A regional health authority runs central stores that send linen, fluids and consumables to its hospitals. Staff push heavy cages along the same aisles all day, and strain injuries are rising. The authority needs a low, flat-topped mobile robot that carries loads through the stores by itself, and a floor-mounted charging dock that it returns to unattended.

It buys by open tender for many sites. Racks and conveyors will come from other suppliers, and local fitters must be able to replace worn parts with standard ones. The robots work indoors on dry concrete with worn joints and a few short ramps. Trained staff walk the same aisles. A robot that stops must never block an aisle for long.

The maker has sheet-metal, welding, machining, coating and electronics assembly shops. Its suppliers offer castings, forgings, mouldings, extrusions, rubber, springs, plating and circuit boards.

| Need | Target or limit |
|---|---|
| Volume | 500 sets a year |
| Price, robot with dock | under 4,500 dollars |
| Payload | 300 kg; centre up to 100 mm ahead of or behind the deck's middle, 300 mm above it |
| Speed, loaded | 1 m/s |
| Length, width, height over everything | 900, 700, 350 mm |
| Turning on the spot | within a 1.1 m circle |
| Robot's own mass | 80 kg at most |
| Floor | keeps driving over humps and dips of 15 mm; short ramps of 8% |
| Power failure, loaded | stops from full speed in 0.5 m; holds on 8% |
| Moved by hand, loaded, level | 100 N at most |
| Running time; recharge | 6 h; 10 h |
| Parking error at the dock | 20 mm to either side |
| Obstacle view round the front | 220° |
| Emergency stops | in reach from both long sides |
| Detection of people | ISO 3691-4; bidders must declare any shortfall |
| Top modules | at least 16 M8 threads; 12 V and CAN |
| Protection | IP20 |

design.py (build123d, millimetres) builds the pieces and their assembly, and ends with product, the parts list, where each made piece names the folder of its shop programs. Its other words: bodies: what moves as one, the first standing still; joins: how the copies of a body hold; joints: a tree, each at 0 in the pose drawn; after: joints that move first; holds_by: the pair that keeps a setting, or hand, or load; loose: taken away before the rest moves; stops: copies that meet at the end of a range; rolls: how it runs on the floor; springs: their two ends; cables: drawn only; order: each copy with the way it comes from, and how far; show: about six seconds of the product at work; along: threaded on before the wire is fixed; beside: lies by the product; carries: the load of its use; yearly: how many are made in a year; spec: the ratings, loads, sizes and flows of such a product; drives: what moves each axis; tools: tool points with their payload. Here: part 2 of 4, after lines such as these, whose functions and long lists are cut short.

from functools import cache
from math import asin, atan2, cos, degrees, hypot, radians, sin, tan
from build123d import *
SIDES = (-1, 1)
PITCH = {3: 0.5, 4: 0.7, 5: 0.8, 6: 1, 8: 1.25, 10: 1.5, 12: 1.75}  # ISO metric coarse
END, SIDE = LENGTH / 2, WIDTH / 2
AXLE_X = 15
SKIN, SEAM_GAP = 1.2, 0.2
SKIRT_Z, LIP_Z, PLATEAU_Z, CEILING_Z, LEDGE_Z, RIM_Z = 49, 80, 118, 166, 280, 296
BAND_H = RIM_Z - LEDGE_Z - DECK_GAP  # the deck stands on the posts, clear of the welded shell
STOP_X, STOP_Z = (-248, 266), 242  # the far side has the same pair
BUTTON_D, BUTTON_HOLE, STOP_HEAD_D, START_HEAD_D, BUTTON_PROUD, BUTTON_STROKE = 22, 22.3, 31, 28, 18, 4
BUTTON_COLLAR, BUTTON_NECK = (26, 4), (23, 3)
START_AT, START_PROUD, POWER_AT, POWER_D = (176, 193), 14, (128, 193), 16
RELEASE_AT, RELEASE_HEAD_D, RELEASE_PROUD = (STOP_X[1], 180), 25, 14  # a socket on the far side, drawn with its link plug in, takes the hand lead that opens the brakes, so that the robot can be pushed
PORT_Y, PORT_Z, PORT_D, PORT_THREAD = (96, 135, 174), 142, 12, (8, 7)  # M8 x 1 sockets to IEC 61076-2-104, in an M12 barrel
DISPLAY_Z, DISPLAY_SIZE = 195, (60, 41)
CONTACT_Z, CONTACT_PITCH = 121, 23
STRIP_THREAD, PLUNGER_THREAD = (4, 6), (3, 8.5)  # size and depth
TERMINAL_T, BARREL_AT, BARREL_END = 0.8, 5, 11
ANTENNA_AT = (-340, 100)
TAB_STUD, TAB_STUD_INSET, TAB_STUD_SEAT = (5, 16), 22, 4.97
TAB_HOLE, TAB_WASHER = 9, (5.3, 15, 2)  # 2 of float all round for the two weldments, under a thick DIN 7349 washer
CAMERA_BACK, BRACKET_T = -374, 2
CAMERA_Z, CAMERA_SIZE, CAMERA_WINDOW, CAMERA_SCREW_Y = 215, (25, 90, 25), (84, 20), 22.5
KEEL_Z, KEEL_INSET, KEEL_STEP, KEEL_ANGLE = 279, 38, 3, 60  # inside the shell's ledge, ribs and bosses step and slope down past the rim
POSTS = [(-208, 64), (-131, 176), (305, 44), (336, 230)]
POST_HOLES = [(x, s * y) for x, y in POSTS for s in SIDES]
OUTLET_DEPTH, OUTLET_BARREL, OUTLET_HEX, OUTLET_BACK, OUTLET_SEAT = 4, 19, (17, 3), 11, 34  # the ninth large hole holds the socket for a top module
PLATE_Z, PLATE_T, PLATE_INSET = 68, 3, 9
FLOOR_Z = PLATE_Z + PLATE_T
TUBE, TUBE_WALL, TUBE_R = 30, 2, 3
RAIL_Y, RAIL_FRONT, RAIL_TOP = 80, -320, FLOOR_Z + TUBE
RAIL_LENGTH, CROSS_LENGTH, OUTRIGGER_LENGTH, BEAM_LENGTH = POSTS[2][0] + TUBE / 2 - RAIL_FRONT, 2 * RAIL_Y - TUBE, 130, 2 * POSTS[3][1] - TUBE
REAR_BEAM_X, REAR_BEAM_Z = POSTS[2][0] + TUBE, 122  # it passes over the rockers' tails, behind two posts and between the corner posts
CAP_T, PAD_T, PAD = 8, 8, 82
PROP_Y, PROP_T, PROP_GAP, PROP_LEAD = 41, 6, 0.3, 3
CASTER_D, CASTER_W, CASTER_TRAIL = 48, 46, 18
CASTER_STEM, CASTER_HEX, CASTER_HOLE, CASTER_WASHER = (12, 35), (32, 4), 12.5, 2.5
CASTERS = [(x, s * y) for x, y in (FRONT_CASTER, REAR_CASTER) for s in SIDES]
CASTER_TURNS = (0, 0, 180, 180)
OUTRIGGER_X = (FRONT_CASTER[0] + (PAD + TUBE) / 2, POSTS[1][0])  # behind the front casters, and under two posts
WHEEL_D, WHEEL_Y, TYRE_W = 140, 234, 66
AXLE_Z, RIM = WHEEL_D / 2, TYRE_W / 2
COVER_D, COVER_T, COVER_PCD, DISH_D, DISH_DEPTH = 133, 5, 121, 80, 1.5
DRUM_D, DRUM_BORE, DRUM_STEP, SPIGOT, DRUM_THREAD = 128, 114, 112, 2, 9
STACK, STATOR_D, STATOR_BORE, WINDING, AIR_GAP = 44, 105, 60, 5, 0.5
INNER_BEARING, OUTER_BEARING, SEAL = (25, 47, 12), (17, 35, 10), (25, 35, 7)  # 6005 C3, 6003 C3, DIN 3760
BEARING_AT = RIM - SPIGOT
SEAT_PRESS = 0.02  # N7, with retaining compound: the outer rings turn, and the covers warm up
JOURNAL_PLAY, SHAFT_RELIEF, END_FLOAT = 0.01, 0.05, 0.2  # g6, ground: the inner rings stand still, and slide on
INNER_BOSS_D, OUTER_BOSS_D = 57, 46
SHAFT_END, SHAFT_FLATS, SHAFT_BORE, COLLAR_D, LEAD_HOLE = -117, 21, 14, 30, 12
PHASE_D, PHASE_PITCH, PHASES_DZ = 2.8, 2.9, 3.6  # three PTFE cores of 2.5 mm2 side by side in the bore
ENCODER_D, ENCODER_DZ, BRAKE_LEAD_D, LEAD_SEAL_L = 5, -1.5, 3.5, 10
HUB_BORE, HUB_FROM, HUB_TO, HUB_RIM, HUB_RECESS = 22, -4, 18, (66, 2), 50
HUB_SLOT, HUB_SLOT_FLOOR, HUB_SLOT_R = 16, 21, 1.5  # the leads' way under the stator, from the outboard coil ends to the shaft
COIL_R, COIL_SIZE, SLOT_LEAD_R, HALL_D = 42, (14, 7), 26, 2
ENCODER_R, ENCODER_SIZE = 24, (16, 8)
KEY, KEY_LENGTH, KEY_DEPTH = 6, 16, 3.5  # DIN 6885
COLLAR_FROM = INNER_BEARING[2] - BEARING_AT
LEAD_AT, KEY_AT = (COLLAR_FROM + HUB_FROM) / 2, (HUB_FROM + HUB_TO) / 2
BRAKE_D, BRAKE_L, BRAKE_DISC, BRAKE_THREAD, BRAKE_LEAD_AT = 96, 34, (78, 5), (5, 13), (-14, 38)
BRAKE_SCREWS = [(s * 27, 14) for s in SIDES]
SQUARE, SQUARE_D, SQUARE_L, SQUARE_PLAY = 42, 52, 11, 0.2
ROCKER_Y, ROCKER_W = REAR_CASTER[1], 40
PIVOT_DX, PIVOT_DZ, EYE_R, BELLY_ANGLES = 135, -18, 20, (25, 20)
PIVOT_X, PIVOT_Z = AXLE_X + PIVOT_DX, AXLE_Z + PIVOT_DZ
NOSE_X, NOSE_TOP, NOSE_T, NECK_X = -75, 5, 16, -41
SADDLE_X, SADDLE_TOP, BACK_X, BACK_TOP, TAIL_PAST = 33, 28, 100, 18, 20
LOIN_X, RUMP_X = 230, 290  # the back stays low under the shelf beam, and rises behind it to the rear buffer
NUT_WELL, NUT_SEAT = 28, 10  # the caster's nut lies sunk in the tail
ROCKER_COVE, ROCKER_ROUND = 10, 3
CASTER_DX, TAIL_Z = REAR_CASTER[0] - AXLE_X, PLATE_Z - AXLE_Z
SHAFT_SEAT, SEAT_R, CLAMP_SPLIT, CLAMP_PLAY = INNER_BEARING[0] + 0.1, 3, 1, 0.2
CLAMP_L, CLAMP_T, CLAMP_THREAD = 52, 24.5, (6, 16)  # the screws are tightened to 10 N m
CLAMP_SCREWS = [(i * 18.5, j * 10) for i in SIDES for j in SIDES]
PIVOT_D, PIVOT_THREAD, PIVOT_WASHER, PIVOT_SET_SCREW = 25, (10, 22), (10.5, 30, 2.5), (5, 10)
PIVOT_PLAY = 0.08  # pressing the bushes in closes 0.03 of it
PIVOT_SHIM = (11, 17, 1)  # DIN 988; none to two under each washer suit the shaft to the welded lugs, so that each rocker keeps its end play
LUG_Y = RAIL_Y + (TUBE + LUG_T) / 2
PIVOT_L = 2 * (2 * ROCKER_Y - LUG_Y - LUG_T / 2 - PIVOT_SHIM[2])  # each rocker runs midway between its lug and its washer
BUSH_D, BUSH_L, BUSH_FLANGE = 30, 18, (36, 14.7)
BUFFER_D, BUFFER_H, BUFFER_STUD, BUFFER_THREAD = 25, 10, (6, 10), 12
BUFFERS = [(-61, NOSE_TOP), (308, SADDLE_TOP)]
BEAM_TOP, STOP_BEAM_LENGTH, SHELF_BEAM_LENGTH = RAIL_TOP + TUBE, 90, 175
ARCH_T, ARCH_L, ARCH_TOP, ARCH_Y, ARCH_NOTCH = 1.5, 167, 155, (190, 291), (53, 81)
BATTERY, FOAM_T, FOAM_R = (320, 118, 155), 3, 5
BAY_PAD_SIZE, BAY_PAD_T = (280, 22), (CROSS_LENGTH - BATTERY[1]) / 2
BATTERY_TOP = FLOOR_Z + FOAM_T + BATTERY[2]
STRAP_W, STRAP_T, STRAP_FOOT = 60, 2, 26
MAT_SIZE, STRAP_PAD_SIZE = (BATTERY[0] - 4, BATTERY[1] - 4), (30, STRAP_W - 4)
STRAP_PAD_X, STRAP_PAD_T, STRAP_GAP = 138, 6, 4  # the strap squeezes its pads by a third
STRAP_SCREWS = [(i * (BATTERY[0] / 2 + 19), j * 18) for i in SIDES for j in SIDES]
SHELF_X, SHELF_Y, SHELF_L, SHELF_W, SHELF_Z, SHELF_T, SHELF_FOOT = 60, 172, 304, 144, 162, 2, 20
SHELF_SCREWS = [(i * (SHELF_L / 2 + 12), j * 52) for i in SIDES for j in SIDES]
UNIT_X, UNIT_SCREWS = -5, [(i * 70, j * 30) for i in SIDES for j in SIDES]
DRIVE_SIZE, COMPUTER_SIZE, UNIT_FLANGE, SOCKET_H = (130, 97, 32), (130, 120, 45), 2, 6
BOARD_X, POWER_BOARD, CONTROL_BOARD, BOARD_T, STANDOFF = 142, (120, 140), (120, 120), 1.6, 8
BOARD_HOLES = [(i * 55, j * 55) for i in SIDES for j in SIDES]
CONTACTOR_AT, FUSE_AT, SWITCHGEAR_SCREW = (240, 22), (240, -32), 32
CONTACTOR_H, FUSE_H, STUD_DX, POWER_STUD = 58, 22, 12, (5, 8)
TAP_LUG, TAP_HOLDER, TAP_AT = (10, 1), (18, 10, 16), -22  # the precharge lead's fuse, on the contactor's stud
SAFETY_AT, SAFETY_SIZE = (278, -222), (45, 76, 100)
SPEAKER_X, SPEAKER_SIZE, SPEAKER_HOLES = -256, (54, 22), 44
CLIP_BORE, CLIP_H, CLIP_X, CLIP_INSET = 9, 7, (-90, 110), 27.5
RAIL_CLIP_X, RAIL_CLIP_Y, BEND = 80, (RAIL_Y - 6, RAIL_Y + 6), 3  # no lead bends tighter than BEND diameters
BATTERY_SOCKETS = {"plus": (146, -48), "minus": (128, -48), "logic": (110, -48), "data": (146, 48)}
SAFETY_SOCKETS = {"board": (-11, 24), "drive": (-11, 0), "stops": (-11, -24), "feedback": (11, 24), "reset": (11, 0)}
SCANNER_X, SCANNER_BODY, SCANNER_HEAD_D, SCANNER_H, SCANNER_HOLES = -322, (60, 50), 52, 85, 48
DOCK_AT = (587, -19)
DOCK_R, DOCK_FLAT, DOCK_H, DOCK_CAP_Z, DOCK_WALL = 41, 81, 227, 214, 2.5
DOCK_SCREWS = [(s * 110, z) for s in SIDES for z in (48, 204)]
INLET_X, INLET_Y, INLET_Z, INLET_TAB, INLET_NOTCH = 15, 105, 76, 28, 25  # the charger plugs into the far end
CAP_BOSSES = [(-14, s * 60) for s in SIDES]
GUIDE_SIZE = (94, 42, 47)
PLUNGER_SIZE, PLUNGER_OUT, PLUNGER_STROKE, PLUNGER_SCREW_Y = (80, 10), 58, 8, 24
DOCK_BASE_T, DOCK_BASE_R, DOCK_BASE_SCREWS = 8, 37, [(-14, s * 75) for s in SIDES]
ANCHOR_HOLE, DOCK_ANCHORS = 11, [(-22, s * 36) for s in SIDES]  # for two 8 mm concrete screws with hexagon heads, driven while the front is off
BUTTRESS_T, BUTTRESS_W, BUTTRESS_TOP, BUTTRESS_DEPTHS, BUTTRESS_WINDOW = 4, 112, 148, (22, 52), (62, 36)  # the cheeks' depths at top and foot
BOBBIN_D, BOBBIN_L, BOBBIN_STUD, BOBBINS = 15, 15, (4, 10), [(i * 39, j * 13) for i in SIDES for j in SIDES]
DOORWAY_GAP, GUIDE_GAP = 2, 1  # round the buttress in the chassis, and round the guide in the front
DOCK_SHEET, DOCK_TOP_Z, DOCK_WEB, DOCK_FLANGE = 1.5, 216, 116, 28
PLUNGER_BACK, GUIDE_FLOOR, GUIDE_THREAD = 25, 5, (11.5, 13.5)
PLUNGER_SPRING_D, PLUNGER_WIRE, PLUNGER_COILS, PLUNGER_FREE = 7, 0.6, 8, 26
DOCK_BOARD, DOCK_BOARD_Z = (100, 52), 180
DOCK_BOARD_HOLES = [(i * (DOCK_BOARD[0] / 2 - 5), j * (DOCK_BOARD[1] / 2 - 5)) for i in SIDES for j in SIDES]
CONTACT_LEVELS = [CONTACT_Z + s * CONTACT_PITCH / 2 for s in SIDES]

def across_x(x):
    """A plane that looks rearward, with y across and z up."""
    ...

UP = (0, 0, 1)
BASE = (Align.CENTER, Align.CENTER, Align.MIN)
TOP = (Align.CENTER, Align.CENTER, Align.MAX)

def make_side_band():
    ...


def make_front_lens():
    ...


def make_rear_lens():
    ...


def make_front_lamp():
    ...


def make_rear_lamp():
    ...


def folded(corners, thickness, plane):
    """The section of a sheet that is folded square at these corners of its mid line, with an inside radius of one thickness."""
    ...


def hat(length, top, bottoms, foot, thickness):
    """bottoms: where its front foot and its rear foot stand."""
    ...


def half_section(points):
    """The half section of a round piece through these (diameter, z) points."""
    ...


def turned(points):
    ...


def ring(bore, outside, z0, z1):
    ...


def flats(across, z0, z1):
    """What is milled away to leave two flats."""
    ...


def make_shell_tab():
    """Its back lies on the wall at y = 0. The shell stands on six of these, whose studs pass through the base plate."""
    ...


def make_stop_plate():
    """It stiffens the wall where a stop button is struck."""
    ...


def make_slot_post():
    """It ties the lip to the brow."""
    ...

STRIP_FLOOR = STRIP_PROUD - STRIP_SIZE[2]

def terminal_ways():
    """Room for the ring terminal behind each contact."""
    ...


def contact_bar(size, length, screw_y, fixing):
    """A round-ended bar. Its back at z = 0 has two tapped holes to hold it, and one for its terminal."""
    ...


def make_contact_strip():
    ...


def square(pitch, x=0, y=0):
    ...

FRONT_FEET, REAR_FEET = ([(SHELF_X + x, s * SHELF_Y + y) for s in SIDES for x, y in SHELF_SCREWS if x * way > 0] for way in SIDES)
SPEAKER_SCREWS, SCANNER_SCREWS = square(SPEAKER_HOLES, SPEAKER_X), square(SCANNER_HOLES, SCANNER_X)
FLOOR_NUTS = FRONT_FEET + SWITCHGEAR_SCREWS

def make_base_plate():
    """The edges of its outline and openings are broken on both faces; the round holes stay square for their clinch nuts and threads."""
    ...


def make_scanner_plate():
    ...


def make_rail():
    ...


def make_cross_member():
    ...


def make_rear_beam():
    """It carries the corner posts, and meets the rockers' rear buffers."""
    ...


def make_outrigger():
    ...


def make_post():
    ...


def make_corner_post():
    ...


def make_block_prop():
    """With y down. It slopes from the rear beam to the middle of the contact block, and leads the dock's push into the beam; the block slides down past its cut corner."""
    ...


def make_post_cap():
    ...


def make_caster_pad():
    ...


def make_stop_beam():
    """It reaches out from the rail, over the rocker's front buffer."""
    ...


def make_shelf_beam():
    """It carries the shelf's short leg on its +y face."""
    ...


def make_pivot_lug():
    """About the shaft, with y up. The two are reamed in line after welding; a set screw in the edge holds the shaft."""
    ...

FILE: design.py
def make_wheel_arch():
    """It keeps what the tyre throws out of the bay; its cheek is notched for the brake."""
    x, top, bend = (ARCH_L - ARCH_T) / 2, ARCH_TOP - ARCH_T / 2, 2 * ARCH_T
    inner, outer = ARCH_Y
    cheek = inner + ARCH_T / 2
    with BuildPart() as part:
        extrude(folded([(-x, FLOOR_Z), (-x, top), (x, top), (x, FLOOR_Z)], ARCH_T, Plane.XZ.offset(-outer)), outer - inner - bend - ARCH_T, dir=(0, -1, 0))
        extrude(folded([(cheek, FLOOR_Z), (cheek, top), (outer, top)], ARCH_T, Plane.YZ), ARCH_L / 2 - bend - ARCH_T, both=True)
        with Locations(Plane.XZ.offset(-cheek) * Pos(0, ARCH_NOTCH[1])):
            Cylinder(ARCH_NOTCH[0], ARCH_T, mode=Mode.SUBTRACT)
    return part.part


# ---------------------------------------------------------------- suspension

def swing(buffer, stop_z):
    """The angle through which the rocker turns until this buffer meets the beam over it."""
    reach, high = abs(buffer[0] - PIVOT_DX) + BUFFER_D / 2, buffer[1] + BUFFER_H - PIVOT_DZ
    return round(degrees(asin((stop_z - PIVOT_Z) / hypot(reach, high)) - atan2(high, reach)), 2)


SWING_UP, SWING_DOWN = swing(BUFFERS[0], RAIL_TOP), swing(BUFFERS[1], REAR_BEAM_Z)


def rocker_outline():
    """The rocker from the side, about the axle: nose, saddle over the motor's shaft, eye and tail."""
    eye, tail, chin = Vector(PIVOT_DX, PIVOT_DZ), CASTER_DX + TAIL_PAST, NOSE_TOP - NOSE_T
    front, back = (eye + Vector(0, -EYE_R).rotate(Axis.Z, s * angle) for s, angle in zip(SIDES, BELLY_ANGLES))
    belly = [(p.X + s * (z - p.Y) / tan(radians(angle)), z) for p, s, angle, z in zip((front, back), SIDES, BELLY_ANGLES, (CLAMP_SPLIT, TAIL_Z))]
    rump, loin, shoulder, neck, throat = (RUMP_X, SADDLE_TOP), (LOIN_X, BACK_TOP), (BACK_X, BACK_TOP), (NECK_X, NOSE_TOP), (-SADDLE_X, CLAMP_SPLIT)
    corners = [belly[1], (tail, TAIL_Z), (tail, SADDLE_TOP), rump, loin, shoulder, (SADDLE_X, SADDLE_TOP), (-SADDLE_X, SADDLE_TOP), neck,
               (NOSE_X, NOSE_TOP), (NOSE_X, chin), (NECK_X, chin), throat, belly[0]]
    with BuildSketch() as side:
        with BuildLine():
            Polyline(back, *corners, front)
            ThreePointArc(front, eye - Vector(0, EYE_R), back)
        make_face()
        for corner in corners:
            fillet(side.vertices().sort_by_distance(corner)[0], ROCKER_COVE if corner in (*belly, rump, loin, shoulder, neck, throat) else ROCKER_ROUND)
    return side.sketch


def shaft_seat():
    """The groove that takes the motor's shaft by its flats."""
    with BuildPart() as part:
        with BuildSketch(Plane.XZ):
            RectangleRounded(SHAFT_SEAT, SHAFT_FLATS, SEAT_R)
        extrude(amount=ROCKER_W, both=True)
    return part.part


def make_rocker():
    d, depth = CLAMP_THREAD
    with BuildPart() as part:
        extrude(Plane.XZ * rocker_outline(), ROCKER_W / 2, both=True)
        add(shaft_seat(), mode=Mode.SUBTRACT)
        with Locations(Plane.XZ * Pos(PIVOT_DX, PIVOT_DZ)):
            Hole(BUSH_D / 2)
        with Locations(*[Plane.XZ * Pos(x, z) for x, z in BRAKE_SCREWS]):
            Hole(2.75)
        with Locations(*[(x, 0, z) for x, z in BUFFERS]):
            Hole(BUFFER_STUD[0] / 2, BUFFER_THREAD)
            Hole((BUFFER_STUD[0] - PITCH[BUFFER_STUD[0]]) / 2, BUFFER_THREAD + 5)
        with Locations((CASTER_DX, 0, SADDLE_TOP)):
            CounterBoreHole(CASTER_HOLE / 2, NUT_WELL / 2, SADDLE_TOP - NUT_SEAT)
        with Locations(*[Plane((x, y, CLAMP_SPLIT), z_dir=(0, 0, -1)) for x, y in CLAMP_SCREWS]):
            Hole(d / 2, depth)
            Hole((d - PITCH[d]) / 2, depth + 2.5)
    return part.part


def make_clamp_cap():
    with BuildPart() as part:
        with BuildSketch(Plane.XY.offset(-CLAMP_SPLIT)):
            RectangleRounded(CLAMP_L, ROCKER_W, 4)
        extrude(amount=-CLAMP_T)
        add(shaft_seat(), mode=Mode.SUBTRACT)
        with Locations(*CLAMP_SCREWS):
            Hole(3.3)
    return part.part


def make_pivot_shaft():
    d, depth = PIVOT_THREAD
    with BuildPart() as part:
        Cylinder((PIVOT_D - PIVOT_PLAY) / 2, PIVOT_L)
        chamfer(part.edges().filter_by(GeomType.CIRCLE), 1)
        with Locations(*[Plane((0, 0, s * PIVOT_L / 2), z_dir=(0, 0, s)) for s in SIDES]):
            Hole(d / 2, depth)
            Hole((d - PITCH[d]) / 2, depth + 4)
    return part.part


BUSH_OUTSIDE = [(BUSH_D - 0.6, BUSH_L), (BUSH_D + 0.04, BUSH_L - 1), (BUSH_D + 0.04, 0), (BUSH_FLANGE[0], 0), (BUSH_FLANGE[0], -BUSH_FLANGE[1])]
BUSH_INSIDE = [(PIVOT_D + 1, BUSH_L), (PIVOT_D, BUSH_L - 0.5), (PIVOT_D, 0.5 - BUSH_FLANGE[1]), (PIVOT_D + 1, -BUSH_FLANGE[1])]


def make_pivot_bush():
    return turned([*BUSH_OUTSIDE, *BUSH_INSIDE[::-1]])


# ---------------------------------------------------------------- hub motor

FACE_Z = RIM + COVER_T
SQUARE_END = FACE_Z + SQUARE_L
FLATS_END = ROCKER_Y + ROCKER_W / 2 - WHEEL_Y
FLATS_FROM = FLATS_END - ROCKER_W - CLAMP_PLAY  # the round end beyond the flats keeps the shaft from sliding out
OUTER_BEARING_AT, SHAFT_TIP, BORE_END = BEARING_AT - OUTER_BEARING[2], BEARING_AT - 0.5, HUB_FROM - 1
INNER_JOURNAL = INNER_BEARING[0] - JOURNAL_PLAY, -SQUARE_END - 1, COLLAR_FROM  # diameter, from, to; the seal runs on it too
OUTER_JOURNAL = OUTER_BEARING[0] - JOURNAL_PLAY, OUTER_BEARING_AT - END_FLOAT, SHAFT_TIP - 0.5


def shaft_outer(stock=0):
    """The shaft from its tip to the collar, with stock on the journal for grinding."""
    d, shoulder, end = OUTER_JOURNAL
    return [(d - 1, SHAFT_TIP), (d + stock, end), (d + stock, shoulder), (HUB_BORE - 1, shoulder), (HUB_BORE + 0.04, shoulder - 1), (HUB_BORE + 0.04, HUB_FROM), (COLLAR_D, HUB_FROM)]


def shaft_inner(stock=0):
    """From the clamped end to the collar; the bearing slides over the relieved length."""
    d, start, shoulder = INNER_JOURNAL
    slim = INNER_BEARING[0] - SHAFT_RELIEF
    return [(slim - 2, SHAFT_END), (slim, SHAFT_END + 1), (slim, start - 1), (d + stock, start), (d + stock, shoulder), (COLLAR_D, shoulder)]


def make_motor_shaft():
    with BuildPart() as part:
        bore = [(SHAFT_BORE, SHAFT_END), (SHAFT_BORE, BORE_END), (0, BORE_END + 0.3 * SHAFT_BORE)]
        revolve(half_section([(0, SHAFT_TIP), *shaft_outer(), *shaft_inner()[::-1], *bore]), Axis.Z)
        add(flats(SHAFT_FLATS, FLATS_FROM, FLATS_END), mode=Mode.SUBTRACT)
        with Locations(Plane.XZ * Pos(0, LEAD_AT)):
            Hole(LEAD_HOLE / 2)
        with BuildSketch(Plane.XZ.offset(KEY_DEPTH - HUB_BORE / 2)):
            with Locations((0, KEY_AT)):
                SlotOverall(KEY_LENGTH, KEY, rotation=90)
        extrude(amount=-KEY, mode=Mode.SUBTRACT)
    return part.part


HUB_END = STACK / 2 + HUB_RIM[1]
HUB_OUTSIDE = [(STATOR_BORE - 1, HUB_FROM), (STATOR_BORE - 0.05, HUB_FROM + 0.5), (STATOR_BORE - 0.05, STACK / 2), (HUB_RIM[0], STACK / 2), (HUB_RIM[0], HUB_END)]
KEYWAY_TOP = HUB_BORE / 2 - KEY_DEPTH + KEY + 0.3


def make_stator_hub():
    with BuildPart() as part:
        revolve(half_section([*HUB_OUTSIDE, (HUB_RECESS, HUB_END), (HUB_RECESS, HUB_TO), (HUB_BORE, HUB_TO), (HUB_BORE, HUB_FROM + 0.5), (HUB_BORE + 1, HUB_FROM)]), Axis.Z)
        Box(KEYWAY_TOP, KEY, 2 * STACK, align=(Align.MIN, Align.CENTER, Align.CENTER), mode=Mode.SUBTRACT)
        with BuildSketch():
            with Locations((HUB_SLOT_FLOOR, 0)):
                RectangleRounded(HUB_RIM[0], HUB_SLOT, HUB_SLOT_R, align=(Align.MIN, Align.CENTER))
        extrude(amount=STACK, both=True, mode=Mode.SUBTRACT)
    return part.part


DRUM_INSIDE = [(DRUM_BORE + 1, -RIM), (DRUM_BORE, 0.5 - RIM), (DRUM_BORE, STACK / 2), (DRUM_STEP, STACK / 2), (DRUM_STEP, RIM)]
COVER_SCREWS = [(COVER_PCD / 2 * cos(radians(a)), COVER_PCD / 2 * sin(radians(a))) for a in range(0, 360, 60)]


def make_wheel_drum():
    with BuildPart() as part:
        revolve(half_section([*DRUM_INSIDE, (DRUM_D, RIM), (DRUM_D, -RIM)]), Axis.Z)
        with Locations(*[Plane((x, y, s * RIM), z_dir=(0, 0, s)) for s in SIDES for x, y in COVER_SCREWS]):
            Hole(2, DRUM_THREAD)
            Hole(1.65, DRUM_THREAD + 2)
    return part.part


def cover_outside(boss, depth, spigot):
    """Each cover is drawn with its outer face up; its profile runs from the end of the bearing boss."""
    return [(boss - 1, BEARING_AT - depth), (boss, BEARING_AT - depth + 0.5), (boss, BEARING_AT), (spigot - 0.85, BEARING_AT), (spigot - 0.05, BEARING_AT + 0.4), (spigot - 0.05, RIM), (COVER_D, RIM), (COVER_D, FACE_Z)]


def bearing_seat(bearing):
    _, d, wide = bearing
    return [(d + 1, BEARING_AT - wide), (d - SEAT_PRESS, BEARING_AT - wide + 0.5), (d - SEAT_PRESS, BEARING_AT), (d - 6, BEARING_AT), (d - 6, BEARING_AT + 1)]


SQUARE_BLANK = [(SQUARE_D, FACE_Z), (SQUARE_D, SQUARE_END - 0.5), (SQUARE_D - 1, SQUARE_END)]
SEAL_SEAT = [(SEAL[1] - 4, SQUARE_END - SEAL[2]), (SEAL[1], SQUARE_END - SEAL[2]), (SEAL[1], SQUARE_END - 0.5), (SEAL[1] + 1, SQUARE_END)]
INNER_COVER = [*cover_outside(INNER_BOSS_D, INNER_BEARING[2], DRUM_BORE), *SQUARE_BLANK], [*bearing_seat(INNER_BEARING), (SEAL[1] - 4, BEARING_AT + 1), *SEAL_SEAT]
OUTER_COVER = cover_outside(OUTER_BOSS_D, OUTER_BEARING[2], DRUM_STEP), [*bearing_seat(OUTER_BEARING), (0, BEARING_AT + 1), (0, FACE_Z)]


def cover(outside, inside):
    with BuildPart() as part:
        revolve(half_section([*outside, *inside[::-1]]), Axis.Z)
        with Locations(*[(x, y, FACE_Z) for x, y in COVER_SCREWS]):
            CounterSinkHole(2.25, 4.5, counter_sink_angle=90)
    return part.part


def make_inner_cover():
    with BuildPart() as part:
        add(cover(*INNER_COVER))
        with BuildSketch(Plane.XY.offset(FACE_Z)):
            Rectangle(SQUARE_D + 2, SQUARE_D + 2)
            Rectangle(SQUARE, SQUARE, mode=Mode.SUBTRACT)
        extrude(amount=SQUARE_L, mode=Mode.SUBTRACT)
    return part.part


def make_outer_cover():
    with BuildPart() as part:
        add(cover(*OUTER_COVER))
        with Locations((0, 0, FACE_Z)):
            Hole(DISH_D / 2, DISH_DEPTH)
    return part.part


def make_tyre():
    """A strip of rubber lagging, bonded round the drum; its ends meet in a scarf joint."""
    with BuildPart() as part:
        Cylinder(WHEEL_D / 2, TYRE_W)
        Hole(DRUM_D / 2 + 0.03)
        with Locations(((WHEEL_D + DRUM_D) / 4, 0, 0)):
            Box(WHEEL_D - DRUM_D, SEAM_GAP, 2 * TYRE_W, rotation=(0, 0, 45), mode=Mode.SUBTRACT)
    return part.part


# ---------------------------------------------------------------- battery bay, shelves and boards

def make_battery_strap():
    with BuildPart() as part:
        extrude(hat(BATTERY[0] + 2 + 2 * STRAP_T, BATTERY_TOP + STRAP_GAP + STRAP_T, (FLOOR_Z, FLOOR_Z), STRAP_FOOT, STRAP_T), STRAP_W / 2, both=True)
        with Locations(*[(x, y, FLOOR_Z) for x, y in STRAP_SCREWS]):
            Hole(3.5)
    return part.part


def foam(length, width, thickness):
    with BuildPart() as part:
        with BuildSketch():
            RectangleRounded(length, width, FOAM_R)
        extrude(amount=thickness)
    return part.part


def make_battery_mat():
    return foam(*MAT_SIZE, FOAM_T)


def make_strap_pad():
    return foam(*STRAP_PAD_SIZE, STRAP_PAD_T)


def make_bay_pad():
    return foam(*BAY_PAD_SIZE, BAY_PAD_T)


def make_shelf():
    with BuildPart() as part:
        extrude(hat(SHELF_L, SHELF_Z, (FLOOR_Z, BEAM_TOP), SHELF_FOOT, SHELF_T), SHELF_W / 2, both=True)
        for spots, dx, d in ((SHELF_SCREWS, 0, 5), (UNIT_SCREWS, UNIT_X - SHELF_X, 5.4), (BOARD_HOLES, BOARD_X - SHELF_X, 4.2)):
            with Locations(*[(x + dx, y, SHELF_Z) for x, y in spots]):
                Hole(d / 2)
    return part.part


def bare_board(size, holes):
    with BuildPart() as part:
        with BuildSketch():
            Rectangle(*size)
            with Locations(*holes):
                Circle(1.6, mode=Mode.SUBTRACT)
        extrude(amount=BOARD_T)
    return part.part


def make_power_board():
    return bare_board(POWER_BOARD, BOARD_HOLES)


def make_control_board():
    return bare_board(CONTROL_BOARD, BOARD_HOLES)


def make_dock_board():
    return bare_board(DOCK_BOARD, DOCK_BOARD_HOLES)


# ---------------------------------------------------------------- inside the dock

PLUNGER_SCREWS = [(s * PLUNGER_SCREW_Y, z) for z in CONTACT_LEVELS for s in SIDES]


def make_dock_base():
    with BuildPart() as part:
        with BuildSketch():
            SlotCenterToCenter(2 * DOCK_FLAT, 2 * DOCK_BASE_R, rotation=90)
            with Locations(*DOCK_BASE_SCREWS):
                Circle(2, mode=Mode.SUBTRACT)
            with Locations(*DOCK_ANCHORS):
                Circle(ANCHOR_HOLE / 2, mode=Mode.SUBTRACT)
        extrude(amount=DOCK_BASE_T)
    return part.part


def make_dock_buttress():
    """A channel welded to the base. The guide floats on four rubber bobbins before its web: the laden robot, overrunning at 0.1 m/s
    with its motors pushing, squeezes them 6 mm with about 1400 N, and chassis and housing carry none of it."""
    back, y = BOBBIN_L + BUTTRESS_T, (BUTTRESS_W - BUTTRESS_T) / 2
    top, foot = (back - depth for depth in BUTTRESS_DEPTHS)
    web = back - BUTTRESS_T / 2
    with BuildPart() as part:
        extrude(folded([(foot, -y), (web, -y), (web, y), (foot, y)], BUTTRESS_T, Plane.XY.offset(DOCK_BASE_T)), BUTTRESS_TOP - DOCK_BASE_T, dir=UP)
        with BuildSketch(Plane.XZ):
            Polygon((foot, 2 * DOCK_BASE_T), (top, BUTTRESS_TOP), (foot, BUTTRESS_TOP), align=None)
        extrude(amount=BUTTRESS_W, both=True, mode=Mode.SUBTRACT)
        with BuildSketch(across_x(BOBBIN_L) * Pos(0, CONTACT_Z)):
            RectangleRounded(*BUTTRESS_WINDOW, 4)
            with Locations(*BOBBINS):
                Circle(2.25)
        extrude(amount=BUTTRESS_T, mode=Mode.SUBTRACT)
    return part.part

def make_dock_chassis():
    """It stands astride the buttress, and carries board, socket, cap and housing."""
    low, high, x = DOCK_BASE_T + DOCK_SHEET / 2, DOCK_TOP_Z - DOCK_SHEET / 2, DOCK_SHEET / 2
    with BuildPart() as part:
        extrude(folded([(-DOCK_FLANGE, low), (x, low), (x, high), (-DOCK_FLANGE, high)], DOCK_SHEET, Plane.XZ), DOCK_WEB, both=True)
        with BuildSketch():
            for s in SIDES:
                Polygon((-8, s * DOCK_WEB), (-DOCK_FLANGE, s * DOCK_WEB), (-DOCK_FLANGE, s * (DOCK_WEB - 14)), align=None)
        extrude(amount=DOCK_H, dir=UP, mode=Mode.SUBTRACT)
        with BuildSketch(across_x(0)):
            RectangleRounded(BUTTRESS_W + 2 * DOORWAY_GAP, 2 * (BUTTRESS_TOP + DOORWAY_GAP), 4)
        extrude(amount=DOCK_R, both=True, mode=Mode.SUBTRACT)
        with BuildSketch(across_x(0)):
            for spots, d in ((DOCK_SCREWS, 3.4), ([(y, DOCK_BOARD_Z + z) for y, z in DOCK_BOARD_HOLES], 4.2)):
                with Locations(*spots):
                    Circle(d / 2)
        extrude(amount=DOCK_SHEET, mode=Mode.SUBTRACT)
        with Locations((0, INLET_Y - 4 * DOCK_SHEET, INLET_Z)):
            Box(4 * DOCK_SHEET, DOCK_R, INLET_TAB + 4 * DOCK_SHEET, align=(Align.CENTER, Align.MIN, Align.CENTER), mode=Mode.SUBTRACT)  # relief beside the socket's tab
        tab = [(x, INLET_Y - 4 * DOCK_SHEET), (x, INLET_Y - x), (INLET_TAB, INLET_Y - x)]
        extrude(folded(tab, DOCK_SHEET, Plane.XY.offset(INLET_Z)), INLET_TAB / 2, both=True)
        with Locations(Plane.XZ.offset(-INLET_Y) * Pos(INLET_X, INLET_Z)):
            Hole(POWER_D / 2 + 0.15)
        for spots, z, d in ((DOCK_BASE_SCREWS, low, 4.5), (CAP_BOSSES, high, 3.4)):
            with Locations(*[(x, y, z) for x, y in spots]):
                Cylinder(d / 2, DOCK_SHEET, mode=Mode.SUBTRACT)
    return part.part


def make_dock_guide():
    """z = 0 lies on the bobbins; the contacts come out toward +z."""
    seats = [(y, z - CONTACT_Z) for y, z in PLUNGER_SCREWS]
    with BuildPart() as part:
        with BuildSketch():
            RectangleRounded(*GUIDE_SIZE[:2], 4)
        extrude(amount=GUIDE_SIZE[2])
        with BuildSketch(Plane.XY.offset(PLUNGER_BACK - PLUNGER_STROKE)):
            with GridLocations(1, CONTACT_PITCH, 1, 2):
                SlotOverall(PLUNGER_SIZE[0] + 0.3, PLUNGER_SIZE[1] + 0.3)
        extrude(amount=GUIDE_SIZE[2], mode=Mode.SUBTRACT)
        extrude(terminal_ways(), PLUNGER_BACK, mode=Mode.SUBTRACT)
        with Locations(*[(x, y, GUIDE_FLOOR) for x, y in seats]):
            Cylinder(PLUNGER_SPRING_D / 2 + 0.4, PLUNGER_BACK, align=BASE, mode=Mode.SUBTRACT)
            Hole(2.1)
        with Locations(*BOBBINS):
            Cylinder(BOBBIN_STUD[0] / 2, GUIDE_THREAD[0], align=BASE, mode=Mode.SUBTRACT)
            Cylinder(1.65, GUIDE_THREAD[1], align=BASE, mode=Mode.SUBTRACT)
    return part.part


def make_dock_contact():
    return contact_bar(PLUNGER_SIZE, PLUNGER_OUT - PLUNGER_BACK, PLUNGER_SCREW_Y, PLUNGER_THREAD)


def make_contact_spring():
    return ring(PLUNGER_SPRING_D - 2 * PLUNGER_WIRE, PLUNGER_SPRING_D, 0, PLUNGER_BACK - GUIDE_FLOOR)


# ---------------------------------------------------------------- standard parts

def screw(d, length, head, key):
    """head: its half section above z = 0. key: the hexagon socket's size across flats."""
    top = head[-1][1]
    with BuildPart() as part:
        revolve(half_section([(0, -length), (0.8 * d, -length), (d, 0.1 * d - length), *head, (0, top)]), Axis.Z)
        with BuildSketch(Plane.XY.offset(top)):
            RegularPolygon(key / 2, 6, major_radius=False)
        extrude(amount=-0.45 * d, mode=Mode.SUBTRACT)
    return part.part


@cache
def cap_screw(d, length):
    head, key = {3: (5.5, 2.5), 4: (7, 3), 5: (8.5, 4), 6: (10, 5), 8: (13, 6), 10: (16, 8)}[d]
    return screw(d, length, [(d, 0), (head, 0), (head, 0.9 * d), (0.9 * head, d)], key)


def make_cover_screw():
    return screw(4, 12, [(4, -2.48), (8.96, 0)], 2.5)


def make_bond_screw():
    return screw(4, 10, [(4, 0), (7.6, 0), (7.6, 0.35), (6.6, 1), (3.4, 2.2)], 2.5)


def make_set_screw():
    d, length = PIVOT_SET_SCREW
    return screw(d, length, [(d, 0)], 2.5)


@cache
def tapping_screw(length):
    with BuildPart() as part:
        revolve(half_section([(0, -length), (0.6, -length), (2.9, 2.3 - length), (2.9, 0), (5.5, 0), (5.5, 1.4), (3.6, 2.4), (0, 2.4)]), Axis.Z)
        with Locations((0, 0, 2.4)):
            for turn in (0, 90):
                Box(3, 0.7, 1.3, rotation=(0, 0, turn), align=TOP, mode=Mode.SUBTRACT)
    return part.part


@cache
def nut(d, across, height, collar=0):
    with BuildPart() as part:
        with BuildSketch():
            RegularPolygon(across / 2, 6, major_radius=False)
        extrude(amount=height)
        if collar:
            with Locations((0, 0, height)):
                Cone(0.47 * across, 0.4 * across, collar, align=BASE)
        Hole(d / 2)
    return part.part


def clinch_nut(d, shank, body, height):
    return turned([(d, -0.9), (shank, -0.9), (shank, 0), (body, 0), (body, height), (d, height)])


def rod(*steps):
    """A round solid of (diameter, z from, z to) steps, listed upward."""
    return turned([(0, steps[0][1]), *[(d, z) for d, *ends in steps for z in ends], (0, steps[-1][2])])


def bearing_ring(bearing, outer):
    bore, outside, wide = bearing
    race = round(bore + 0.32 * (outside - bore), 1)
    return ring(race, outside, 0, wide) if outer else ring(bore, race, 0, wide)


def make_lead_bush():
    return turned([(LEAD_HOLE - 1, 0.8), (LEAD_HOLE + 2, 0.8), (LEAD_HOLE + 2, 0), (LEAD_HOLE - 0.1, 0), (LEAD_HOLE - 0.1, -7), (LEAD_HOLE - 1, -7)])


def make_lead_seal():
    """Silicone, run into the mouth of the shaft's bore round the leads."""
    with BuildPart() as part:
        with BuildSketch(Plane.XZ):
            Circle(SHAFT_BORE / 2 - 0.02)
            with Locations((0, PHASES_DZ)):
                SlotCenterToCenter(2 * PHASE_PITCH, PHASE_D, mode=Mode.SUBTRACT)
            with Locations((0, ENCODER_DZ)):
                Circle(ENCODER_D / 2, mode=Mode.SUBTRACT)
        extrude(amount=LEAD_SEAL_L / 2, both=True)
    return part.part


def make_ring_terminal():
    """Its barrel stands at a right angle to the ring."""
    with BuildPart() as part:
        with BuildSketch():
            with Locations((BARREL_AT / 2, 0)):
                SlotCenterToCenter(BARREL_AT, 6)
            Circle(1.6, mode=Mode.SUBTRACT)
        extrude(amount=TERMINAL_T)
        with Locations((BARREL_AT, 0)):
            Cylinder(1.8, BARREL_END, align=BASE)
    return part.part


def make_cable_clip():
    """It sticks on z = 0, and the cable runs along x."""
    with BuildPart() as part:
        Box(16, 10, 2, align=BASE)
        with BuildSketch(Plane.YZ):
            with Locations((0, CLIP_H)):
                Circle(CLIP_BORE / 2 + 1.2)
                Circle(CLIP_BORE / 2, mode=Mode.SUBTRACT)
                Rectangle(1, CLIP_BORE, align=(Align.CENTER, Align.MIN), mode=Mode.SUBTRACT)
        extrude(amount=4, both=True)
    return part.part


def make_module_socket():
    """It is screwed into the deck from below with sealant, and ends under the deck's face."""
    flats, height = OUTLET_HEX
    with BuildPart() as part:
        add(rod((PORT_D - 2, -OUTLET_BACK, 0), (PORT_D, 0, OUTLET_BARREL)))
        with BuildSketch():
            RegularPolygon(flats / 2, 6, major_radius=False)
        extrude(amount=-height)
        with Locations((0, 0, OUTLET_BARREL)):
            Hole(PORT_THREAD[0] / 2, PORT_THREAD[1])
    return part.part


def make_shell_stud():
    d, length = TAB_STUD
    return turned([(0, 0), (d, 0), (d, length - 0.6), (d - 1.2, length), (0, length)])


def make_key():
    with BuildPart() as part:
        with BuildSketch(Plane.XZ.offset(KEY_DEPTH - HUB_BORE / 2)):
            with Locations((0, KEY_AT)):
                SlotOverall(KEY_LENGTH, KEY, rotation=90)
        extrude(amount=-KEY)
    return part.part



def make_stator():
    with BuildPart() as part:
        add(ring(STATOR_BORE, STATOR_D, -STACK / 2, STACK / 2))
        with PolarLocations(STATOR_D / 2, 27):
            Box(6, 2.5, STACK, mode=Mode.SUBTRACT)  # slot openings
        with PolarLocations(COIL_R, 27):
            Box(*COIL_SIZE, STACK + 2 * WINDING)  # coils
    return part.part


def make_magnet_ring():
    bore = STATOR_D + 2 * AIR_GAP
    with BuildPart() as part:
        add(ring(bore, DRUM_BORE - 0.1, -STACK / 2, STACK / 2))
        with PolarLocations(bore / 2, 30):
            Box(5, 1.2, STACK, mode=Mode.SUBTRACT)  # gaps between the 30 poles
    return part.part


def make_encoder_head():
    """Its board also takes the lead of the Hall sensors, which goes on in the encoder's cable."""
    with BuildPart() as part:
        with Locations((0, -ENCODER_R, HUB_FROM)):
            Box(*ENCODER_SIZE, HUB_FROM - COLLAR_FROM - 3, align=TOP)
    return part.part


DISC_AT = 2 - SQUARE_END


def make_brake_body():
    """Coil, springs and both friction faces; its bore pilots on the motor's shaft."""
    (disc_d, disc_t), end, bore, mouth = BRAKE_DISC, FLATS_END + BRAKE_L, INNER_BEARING[0] + 0.05, SQUARE_D + 3
    near, far, floor = DISC_AT - 0.2, DISC_AT + disc_t + 0.2, -SQUARE_END - 1
    with BuildPart() as part:
        revolve(half_section([(bore, FLATS_END), (BRAKE_D - 2, FLATS_END), (BRAKE_D, FLATS_END + 1), (BRAKE_D, end), (mouth, end), (mouth, far),
                              (disc_d + 2, far), (disc_d + 2, near), (mouth, near), (mouth, floor), (bore, floor)]), Axis.Z)
        with Locations(*[(x, y, FLATS_END) for x, y in BRAKE_SCREWS]):
            Cylinder(BRAKE_THREAD[0] / 2, BRAKE_THREAD[1], align=BASE, mode=Mode.SUBTRACT)
    return part.part


def make_brake_disc():
    with BuildPart() as part:
        with BuildSketch(Plane.XY.offset(DISC_AT)):
            Circle(BRAKE_DISC[0] / 2)
            RectangleRounded(SQUARE + SQUARE_PLAY, SQUARE + SQUARE_PLAY, 4, mode=Mode.SUBTRACT)
        extrude(amount=BRAKE_DISC[1])
    return part.part


RACE_Z = PLATE_Z - CASTER_HEX[1] - 5


def make_caster_plate():
    """The swivel's fixed race, with its hexagon and threaded stem."""
    (d, length), (across, high) = CASTER_STEM, CASTER_HEX
    with BuildPart() as part:
        add(rod((16, RACE_Z - 5, RACE_Z), (56, RACE_Z, PLATE_Z - high), (d, PLATE_Z - high, PLATE_Z + length)))
        with BuildSketch(Plane.XY.offset(PLATE_Z)):
            RegularPolygon(across / 2, 6, major_radius=False)
        extrude(amount=-high)
    return part.part


def make_caster_fork():
    with BuildPart() as part:
        with BuildSketch(Plane.XZ):
            Polygon((-18, RACE_Z - 7), (CASTER_TRAIL - 8, CASTER_D / 2 - 8), (CASTER_TRAIL + 9, CASTER_D / 2 - 8), (CASTER_TRAIL + 9, RACE_Z - 7), align=None)
            with Locations((CASTER_TRAIL, CASTER_D / 2)):
                Circle(5.03, mode=Mode.SUBTRACT)
        extrude(amount=5, both=True)
        add(rod((56, RACE_Z - 7, RACE_Z)))
        with Locations((0, 0, RACE_Z)):
            Hole(8.03, 5.5)
    return part.part


def make_caster_wheel():
    """Twin wheels on their axle, along z."""
    with BuildPart() as part:
        with Locations(*[(0, 0, s * (CASTER_W / 4 + 2.6)) for s in SIDES]):
            Cylinder(CASTER_D / 2, CASTER_W / 2 - 5.2)
        fillet(part.edges().filter_by(GeomType.CIRCLE), 4)
        Cylinder(5, CASTER_W - 2)
    return part.part


def sockets(spots, z):
    """Keyed sockets that face up."""
    with BuildPart() as part:
        with Locations(*[(x, y, z) for x, y in spots.values()]):
            Box(11, 14, SOCKET_H, align=BASE)
            with Locations((0, 7.5, 0)):
                Box(3, 1, SOCKET_H, align=BASE)
    return part.part


def make_battery():
    with BuildPart() as part:
        Box(*BATTERY, align=BASE)
        fillet(part.edges().filter_by(Axis.Z), 5)
        add(sockets(BATTERY_SOCKETS, BATTERY[2]))
    return part.part


def flanged_unit(size, spots):
    with BuildPart() as part:
        Box(*size, align=BASE)
        with Locations((0, -spots[next(iter(spots))][1] / 4, size[2])):
            with GridLocations(10, 1, 12, 1):
                Box(5, size[1] * 0.65, 6, align=TOP, mode=Mode.SUBTRACT)  # cooling fins
        Box(size[0] + 22, size[1], UNIT_FLANGE, align=BASE)
        with Locations(*UNIT_SCREWS):
            Hole(2.25)
        add(sockets(spots, size[2]))
    return part.part


def screw_flange():
    with BuildPart() as part:
        with BuildSketch():
            SlotOverall(2 * SWITCHGEAR_SCREW + 14, 18)
            with GridLocations(2 * SWITCHGEAR_SCREW, 1, 2, 1):
                Circle(2.25, mode=Mode.SUBTRACT)
        extrude(amount=4)
    return part.part


def switchgear(body, height):
    """A body on a flange, with two M5 studs on top."""
    with BuildPart() as part:
        add(screw_flange())
        with BuildSketch():
            RectangleRounded(*body, 8)
        extrude(amount=height - POWER_STUD[1])
        with GridLocations(2 * STUD_DX, 1, 2, 1):
            Cylinder(POWER_STUD[0] / 2, height, align=BASE)
    return part.part


def make_tap_fuse():
    """A fuse holder on a ring lug; the lead leaves its top."""
    wide, thick = TAP_LUG
    with BuildPart() as part:
        with BuildSketch():
            with Locations((TAP_AT / 2, 0)):
                SlotCenterToCenter(-TAP_AT, wide)
            Circle(POWER_STUD[0] / 2 + 0.15, mode=Mode.SUBTRACT)
        extrude(amount=thick)
        with Locations((TAP_AT, 0)):
            Box(*TAP_HOLDER, align=BASE)
    return part.part


def make_safety_relay():
    with BuildPart() as part:
        add(screw_flange())
        Box(*SAFETY_SIZE, align=BASE)
        add(sockets(SAFETY_SOCKETS, SAFETY_SIZE[2]))
    return part.part


def make_speaker():
    with BuildPart() as part:
        with BuildSketch():
            RectangleRounded(SPEAKER_SIZE[0], SPEAKER_SIZE[0], 5)
            with Locations(*square(SPEAKER_HOLES)):
                Circle(1.7, mode=Mode.SUBTRACT)
        extrude(amount=2)
        add(turned([(0, 2), (50, 2), (32, 12), (32, SPEAKER_SIZE[1]), (0, SPEAKER_SIZE[1])]))
        Cone(22, 6, 7, align=BASE, mode=Mode.SUBTRACT)
    return part.part


def make_scanner():
    wide, high = SCANNER_BODY
    with BuildPart() as part:
        with BuildSketch():
            RectangleRounded(wide, wide, 8)
        extrude(amount=high)
        add(turned([(0, high), (SCANNER_HEAD_D - 6, high), (SCANNER_HEAD_D, SCANNER_H - 6), (SCANNER_HEAD_D, SCANNER_H - 2), (SCANNER_HEAD_D - 4, SCANNER_H), (0, SCANNER_H)]))
        with Locations(*square(SCANNER_HOLES)):
            Cylinder(1.5, 7, align=BASE, mode=Mode.SUBTRACT)
    return part.part


def make_camera():
    """Its back is at z = 0, and it looks toward -z."""
    deep, wide, high = CAMERA_SIZE
    with BuildPart() as part:
        with BuildSketch():
            RectangleRounded(wide, high, 8)
        extrude(amount=-deep)
        with Locations(*[(x, 0, -deep) for x in (-30, -10, 12, 30)]):
            Cylinder(4.5, 1, align=BASE, mode=Mode.SUBTRACT)
        with GridLocations(2 * CAMERA_SCREW_Y, 1, 2, 1):
            Cylinder(1.5, 6, align=TOP, mode=Mode.SUBTRACT)
    return part.part


# Panel parts: z = 0 is the panel's outer face
BUTTON_BACK, PANEL_BACK = -38, -22


def make_button_body():
    collar, high = BUTTON_COLLAR
    with BuildPart() as part:
        add(rod((20, BUTTON_BACK, -14), (BUTTON_D, -14, 0), (collar, 0, high)))
        with Locations((0, 0, high)):
            CounterBoreHole(7.05, BUTTON_NECK[0] / 2 + 0.2, BUTTON_NECK[1] + 0.2, 14)
    return part.part


def button_head(d, proud=BUTTON_PROUD):
    under = BUTTON_COLLAR[1] + BUTTON_STROKE
    neck = under - BUTTON_NECK[1]
    with BuildPart() as part:
        add(rod((14, -6, neck), (BUTTON_NECK[0], neck, under), (d, under, proud)))
        fillet(part.edges().group_by(Axis.Z)[-1], 2.5)
    return part.part


def panel_part(d, flange, proud, mouth, depth, back=PANEL_BACK):
    with BuildPart() as part:
        add(rod((d - 2, back, -12), (d, -12, 0), (flange, 0, proud)))
        with Locations((0, 0, proud)):
            Hole(mouth / 2, depth)
    return part.part


def make_display():
    wide, high = DISPLAY_SIZE
    with BuildPart() as part:
        Box(wide, high, 1, align=BASE)
        Box(wide - 4, high - 4, -PANEL_BACK, align=TOP)
        with Locations((0, 0, -SKIN)):
            Box(wide - 2.6, 10, 3, align=TOP)  # snap catches
    return part.part


def make_main_switch():
    with BuildPart() as part:
        Box(21, 15, 2, align=BASE)
        Box(19, 12.7, 11, align=TOP)
        Box(7.8, 4.8, 17.1, align=TOP)
        with BuildSketch(Plane.XZ):
            Polygon((-8.3, 2), (8.3, 2), (8.3, 5), (-8.3, 3), align=None)
        extrude(amount=5, both=True)
    return part.part


def make_dock_lamp():
    with BuildPart() as part:
        add(rod((5.8, 0, 1), (5, 1, 6.1)))
        with Locations((0, 0, 6.1)):
            Sphere(2.49)
        with GridLocations(1, 2.5, 1, 2):
            Box(0.5, 0.5, 4, align=TOP)
    return part.part


# ---------------------------------------------------------------- places

FLIP, ALONG_X, ALONG_Y = Rot(180, 0, 0), Rot(0, 90, 0), Rot(-90, 0, 0)
BAND_Z = LEDGE_Z + BAND_H / 2
DOCK = Pos(*DOCK_AT)


def outward(x, s, y, z):
    """A place on side s whose z points out of the robot and whose y points up."""
    return Plane((x, s * y, z), x_dir=(-s, 0, 0), z_dir=(0, s, 0)).location


def rear(y, z, depth=0):
    return across_x(END - depth).location * Pos(y, z)


def dock_plane(x, y, z):
    return DOCK * across_x(x).location * Pos(y, z)


def at(spots, z, turn=Rot()):
    return [Pos(x, y, z) * turn for x, y in spots]


MOTORS = [outward(AXLE_X, s, WHEEL_Y, AXLE_Z) for s in SIDES]
ROCKERS = [Pos(AXLE_X, s * ROCKER_Y, AXLE_Z) for s in SIDES]
LUGS = [Plane.XZ.location * Pos(PIVOT_X, PIVOT_Z, -s * LUG_Y) for s in SIDES]
PIVOT_ENDS = [outward(PIVOT_X, s, PIVOT_L / 2, PIVOT_Z) for s in SIDES]
STOP_BEAMS, SHELF_BEAMS = ([outward(x, s, RAIL_Y - TUBE / 2, RAIL_TOP + TUBE / 2) for s in SIDES] for x in (AXLE_X + BUFFERS[0][0], REAR_FEET[0][0]))
CASTER_SEATS = at(CASTERS[:2], FLOOR_Z + PAD_T) + at(CASTERS[2:], AXLE_Z + NUT_SEAT)
FORKS = [Pos(x, y) * Rot(0, 0, turn) for (x, y), turn in zip(CASTERS, CASTER_TURNS)]
CASTER_AXLES = [fork * Pos(CASTER_TRAIL, 0, CASTER_D / 2) for fork in FORKS]
RELEASE = outward(RELEASE_AT[0], 1, SIDE, RELEASE_AT[1])
TAP, *STUD_FEET = [Pos(x + s * STUD_DX, y, FLOOR_Z + high - POWER_STUD[1]) for (x, y), high in ((CONTACTOR_AT, CONTACTOR_H), (FUSE_AT, FUSE_H)) for s in SIDES]
STOPS = [outward(x, s, SIDE, STOP_Z) for s in SIDES for x in STOP_X]
UNIT_SPOTS = [(UNIT_X + x, s * SHELF_Y + y) for s in SIDES for x, y in UNIT_SCREWS]
BOARD_SPOTS = [(BOARD_X + x, s * SHELF_Y + y) for s in SIDES for x, y in BOARD_HOLES]
CAMERA = across_x(CAMERA_BACK).location * Pos(0, CAMERA_Z)
ANTENNA = Pos(*ANTENNA_AT, CEILING_Z) * FLIP
INSIDE = Pos(0, 0, -SKIN) * FLIP
INLET = DOCK * outward(INLET_X, 1, INLET_Y, INLET_Z)
TERMINALS = [rear(0, z, -STRIP_FLOOR) * FLIP for z in CONTACT_LEVELS] + [dock_plane(-PLUNGER_BACK, 0, z) for z in CONTACT_LEVELS]
POST_FRONT = POSTS[0][0] - TUBE / 2
# Each cable clip with what it sticks on
CLIPS = (
    [(Pos(RAIL_CLIP_X, s * y, RAIL_TOP), f"Rail-{k}") for k, s in enumerate(SIDES, 1) for y in RAIL_CLIP_Y]
    + [(across_x(POST_FRONT).location * Pos(s * POSTS[0][1], STOP_Z) * FLIP, f"Post-{k}") for k, s in enumerate(SIDES, 1)]
    + [(outward(x, s, SIDE, STOP_Z) * INSIDE, "Shell wrap-1") for s in SIDES for x in CLIP_X]
    + [(Pos(x, SIDE - CLIP_INSET, LEDGE_Z), "Ledge-1") for x in CLIP_X]
    + [(Pos(s * (END - CLIP_INSET), 0, LEDGE_Z) * Rot(0, 0, 90), "Ledge-1") for s in SIDES]
)

if __name__ == "__main__":
    shell_tab, slot_post, side_band, contact_strip = make_shell_tab(), make_slot_post(), make_side_band(), make_contact_strip()
    front_lens, rear_lens, front_lamp, rear_lamp = make_front_lens(), make_rear_lens(), make_front_lamp(), make_rear_lamp()
    rail, cross_member, outrigger, post, post_cap, caster_pad = make_rail(), make_cross_member(), make_outrigger(), make_post(), make_post_cap(), make_caster_pad()
    pivot_lug, stop_beam, shelf_beam, wheel_arch, corner_post, block_prop = make_pivot_lug(), make_stop_beam(), make_shelf_beam(), make_wheel_arch(), make_corner_post(), make_block_prop()
    shelf, strap_pad, bay_pad, stop_plate = make_shelf(), make_strap_pad(), make_bay_pad(), make_stop_plate()
    rocker, clamp_cap, pivot_bush, set_screw, brake_body, brake_disc = make_rocker(), make_clamp_cap(), make_pivot_bush(), make_set_screw(), make_brake_body(), make_brake_disc()
    buffer = rod((BUFFER_STUD[0], -BUFFER_STUD[1], 0), (BUFFER_D, 0, BUFFER_H))
    motor_shaft, stator_hub, wheel_drum, inner_cover, outer_cover, tyre = make_motor_shaft(), make_stator_hub(), make_wheel_drum(), make_inner_cover(), make_outer_cover(), make_tyre()
    stator, magnet_ring, encoder_head, key, cover_screw = make_stator(), make_magnet_ring(), make_encoder_head(), make_key(), make_cover_screw()
    lead_bush, lead_seal, shell_stud, ring_terminal, cable_clip = make_lead_bush(), make_lead_seal(), make_shell_stud(), make_ring_terminal(), make_cable_clip()
    pivot_shim, pivot_washer, tab_washer, caster_washer = (ring(bore, d, 0, t) for bore, d, t in (PIVOT_SHIM, PIVOT_WASHER, TAB_WASHER, (13, 24, CASTER_WASHER)))
    charging_socket = panel_part(POWER_D, 22, 4, 13, 10)
    caster_plate, caster_fork, caster_wheel = make_caster_plate(), make_caster_fork(), make_caster_wheel()
    button_body, stop_head, data_socket = make_button_body(), button_head(STOP_HEAD_D), panel_part(PORT_D, 14, 1, *PORT_THREAD)
    dock_contact, contact_spring = make_dock_contact(), make_contact_spring()
    bobbin = rod((BOBBIN_STUD[0], -BOBBIN_STUD[1], 0), (BOBBIN_D, 0, BOBBIN_L), (BOBBIN_STUD[0], BOBBIN_L, BOBBIN_L + BOBBIN_STUD[1]))
    board_standoff, clinch_m4, clinch_m6 = ring(3, 4.2, 0, STANDOFF), clinch_nut(4, 5.4, 7.9, 2), clinch_nut(6, 8.7, 11, 4)
    shoulder_screw = rod((3, -PLUNGER_BACK - 7, -PLUNGER_BACK), (4, -PLUNGER_BACK, 0), (7, 0, 3))
    assembly = Compound(children=[
        Pos() * make_base_plate(),  # Base plate-1
        *[Pos(RAIL_FRONT, s * RAIL_Y, FLOOR_Z + TUBE / 2) * ALONG_X * rail for s in SIDES],  # Rail
        *[Pos(x, -CROSS_LENGTH / 2, FLOOR_Z + TUBE / 2) * ALONG_Y * cross_member for x, _ in POSTS[::2]],  # Cross member
        Pos(REAR_BEAM_X, -BEAM_LENGTH / 2, REAR_BEAM_Z + TUBE / 2) * ALONG_Y * make_rear_beam(),  # Rear beam-1
        *[Pos(REAR_BEAM_X + TUBE / 2, s * PROP_Y, REAR_BEAM_Z + TUBE / 2) * ALONG_Y * block_prop for s in SIDES],  # Block prop
        *[outward(x, s, RAIL_Y + TUBE / 2, FLOOR_Z + TUBE / 2) * outrigger for x in OUTRIGGER_X for s in SIDES],  # Outrigger
        *[place * caster_pad for place in at(CASTERS[:2], FLOOR_Z + PAD_T / 2)],  # Caster pad
        *[place * pivot_lug for place in LUGS],  # Pivot lug
        *[place * stop_beam for place in STOP_BEAMS],  # Stop beam
        *[place * shelf_beam for place in SHELF_BEAMS],  # Shelf beam
        *[Pos(AXLE_X, 0) * Rot(0, 0, 90 - s * 90) * wheel_arch for s in SIDES],  # Wheel arch
        *[place * post for place in at(POST_HOLES[:6], RAIL_TOP)],  # Post
        *[place * corner_post for place in at(POST_HOLES[6:], FLOOR_Z)],  # Corner post
        *[place * post_cap for place in at(POST_HOLES, KEEL_Z - CAP_T)],  # Post cap
        *[place * clinch_m6 for place in at(STRAP_SCREWS, PLATE_Z, FLIP)],  # Strap nut
        *[place * clinch_m4 for place in at(FLOOR_NUTS, PLATE_Z, FLIP)],  # Floor nut
        *[place * caster_plate for place in at(CASTERS, 0)],  # Caster plate
        *[place * caster_fork for place in FORKS],  # Caster fork
        *[place * ALONG_Y * caster_wheel for place in CASTER_AXLES],  # Caster wheel
        *[place * caster_washer for place in CASTER_SEATS],  # Caster washer
        *[place * Pos(0, 0, CASTER_WASHER) * nut(CASTER_STEM[0], 18, 10.8, 3.6) for place in CASTER_SEATS],  # Caster nut
        *[place * rocker for place in ROCKERS],  # Rocker
        *[place * Pos(PIVOT_DX, i * ROCKER_W / 2, PIVOT_DZ) * Rot(i * 90, 0, 0) * pivot_bush for place in ROCKERS for i in SIDES],  # Pivot bush
        *[place * Pos(x, 0, z) * buffer for place in ROCKERS for x, z in BUFFERS],  # Buffer
        Pos(PIVOT_X, 0, PIVOT_Z) * ALONG_Y * make_pivot_shaft(),  # Pivot shaft-1
        *[place * Pos((PIVOT_D - PIVOT_PLAY) / 2 + PIVOT_SET_SCREW[1], 0) * ALONG_X * set_screw for place in LUGS],  # Pivot set screw
        *[place * pivot_shim for place in PIVOT_ENDS],  # Pivot shim
        *[place * Pos(0, 0, PIVOT_SHIM[2]) * pivot_washer for place in PIVOT_ENDS],  # Pivot washer
        *[place * Pos(0, 0, PIVOT_SHIM[2] + PIVOT_WASHER[2]) * cap_screw(PIVOT_THREAD[0], 20) for place in PIVOT_ENDS],  # Pivot screw
        *[place * clamp_cap for place in ROCKERS],  # Clamp cap

        *[place * spot * cap_screw(CLAMP_THREAD[0], 40) for place in ROCKERS for spot in at(CLAMP_SCREWS, -CLAMP_SPLIT - CLAMP_T, FLIP)],  # Clamp screw
        *[motor * brake_body for motor in MOTORS],  # Brake body
        *[motor * brake_disc for motor in MOTORS],  # Brake disc
        *[motor * place * cap_screw(BRAKE_THREAD[0], 50) for motor in MOTORS for place in at(BRAKE_SCREWS, FLATS_END - ROCKER_W, FLIP)],  # Brake screw
        *[motor * motor_shaft for motor in MOTORS],  # Motor shaft
        *[motor * key for motor in MOTORS],  # Key
        *[motor * Pos(0, s * COLLAR_D / 2, LEAD_AT) * Rot(-s * 90, 0, 0) * lead_bush for motor in MOTORS for s in SIDES],  # Lead bush
        *[Pos(AXLE_X, s * (WHEEL_Y + SHAFT_END + LEAD_SEAL_L / 2), AXLE_Z) * lead_seal for s in SIDES],  # Lead seal
        *[motor * Rot(0, 0, 90) * stator_hub for motor in MOTORS],  # Stator hub
        *[motor * stator for motor in MOTORS],  # Stator
        *[motor * encoder_head for motor in MOTORS],  # Encoder head
        *[motor * Pos(0, 0, -BEARING_AT) * bearing_ring(INNER_BEARING, False) for motor in MOTORS],  # Inboard bearing inner
        *[motor * Pos(0, 0, -BEARING_AT) * bearing_ring(INNER_BEARING, True) for motor in MOTORS],  # Inboard bearing outer
        *[motor * Pos(0, 0, OUTER_BEARING_AT) * bearing_ring(OUTER_BEARING, False) for motor in MOTORS],  # Outboard bearing inner
        *[motor * Pos(0, 0, OUTER_BEARING_AT) * bearing_ring(OUTER_BEARING, True) for motor in MOTORS],  # Outboard bearing outer
        *[motor * FLIP * inner_cover for motor in MOTORS],  # Inner cover
        *[motor * Pos(0, 0, -SQUARE_END) * ring(*SEAL[:2], 0, SEAL[2]) for motor in MOTORS],  # Shaft seal
        *[motor * Pos(0, 0, COLLAR_FROM) * ring(INNER_BEARING[1] + 2, INNER_BOSS_D, 0, 2) for motor in MOTORS],  # Encoder ring
        *[motor * wheel_drum for motor in MOTORS],  # Wheel drum
        *[motor * magnet_ring for motor in MOTORS],  # Magnet ring
        *[motor * tyre for motor in MOTORS],  # Tyre
        *[motor * outer_cover for motor in MOTORS],  # Outer cover
        *[motor * turn * place * cover_screw for motor in MOTORS for turn in (FLIP, Rot()) for place in at(COVER_SCREWS, FACE_Z)],  # Cover screw
        Pos() * make_scanner_plate(),  # Scanner plate-1
        Pos(SCANNER_X, 0, PLATE_Z) * make_scanner(),  # Laser scanner-1
        *[place * cap_screw(3, 8) for place in at(SCANNER_SCREWS, PLATE_Z - PLATE_T, FLIP)],  # Scanner screw
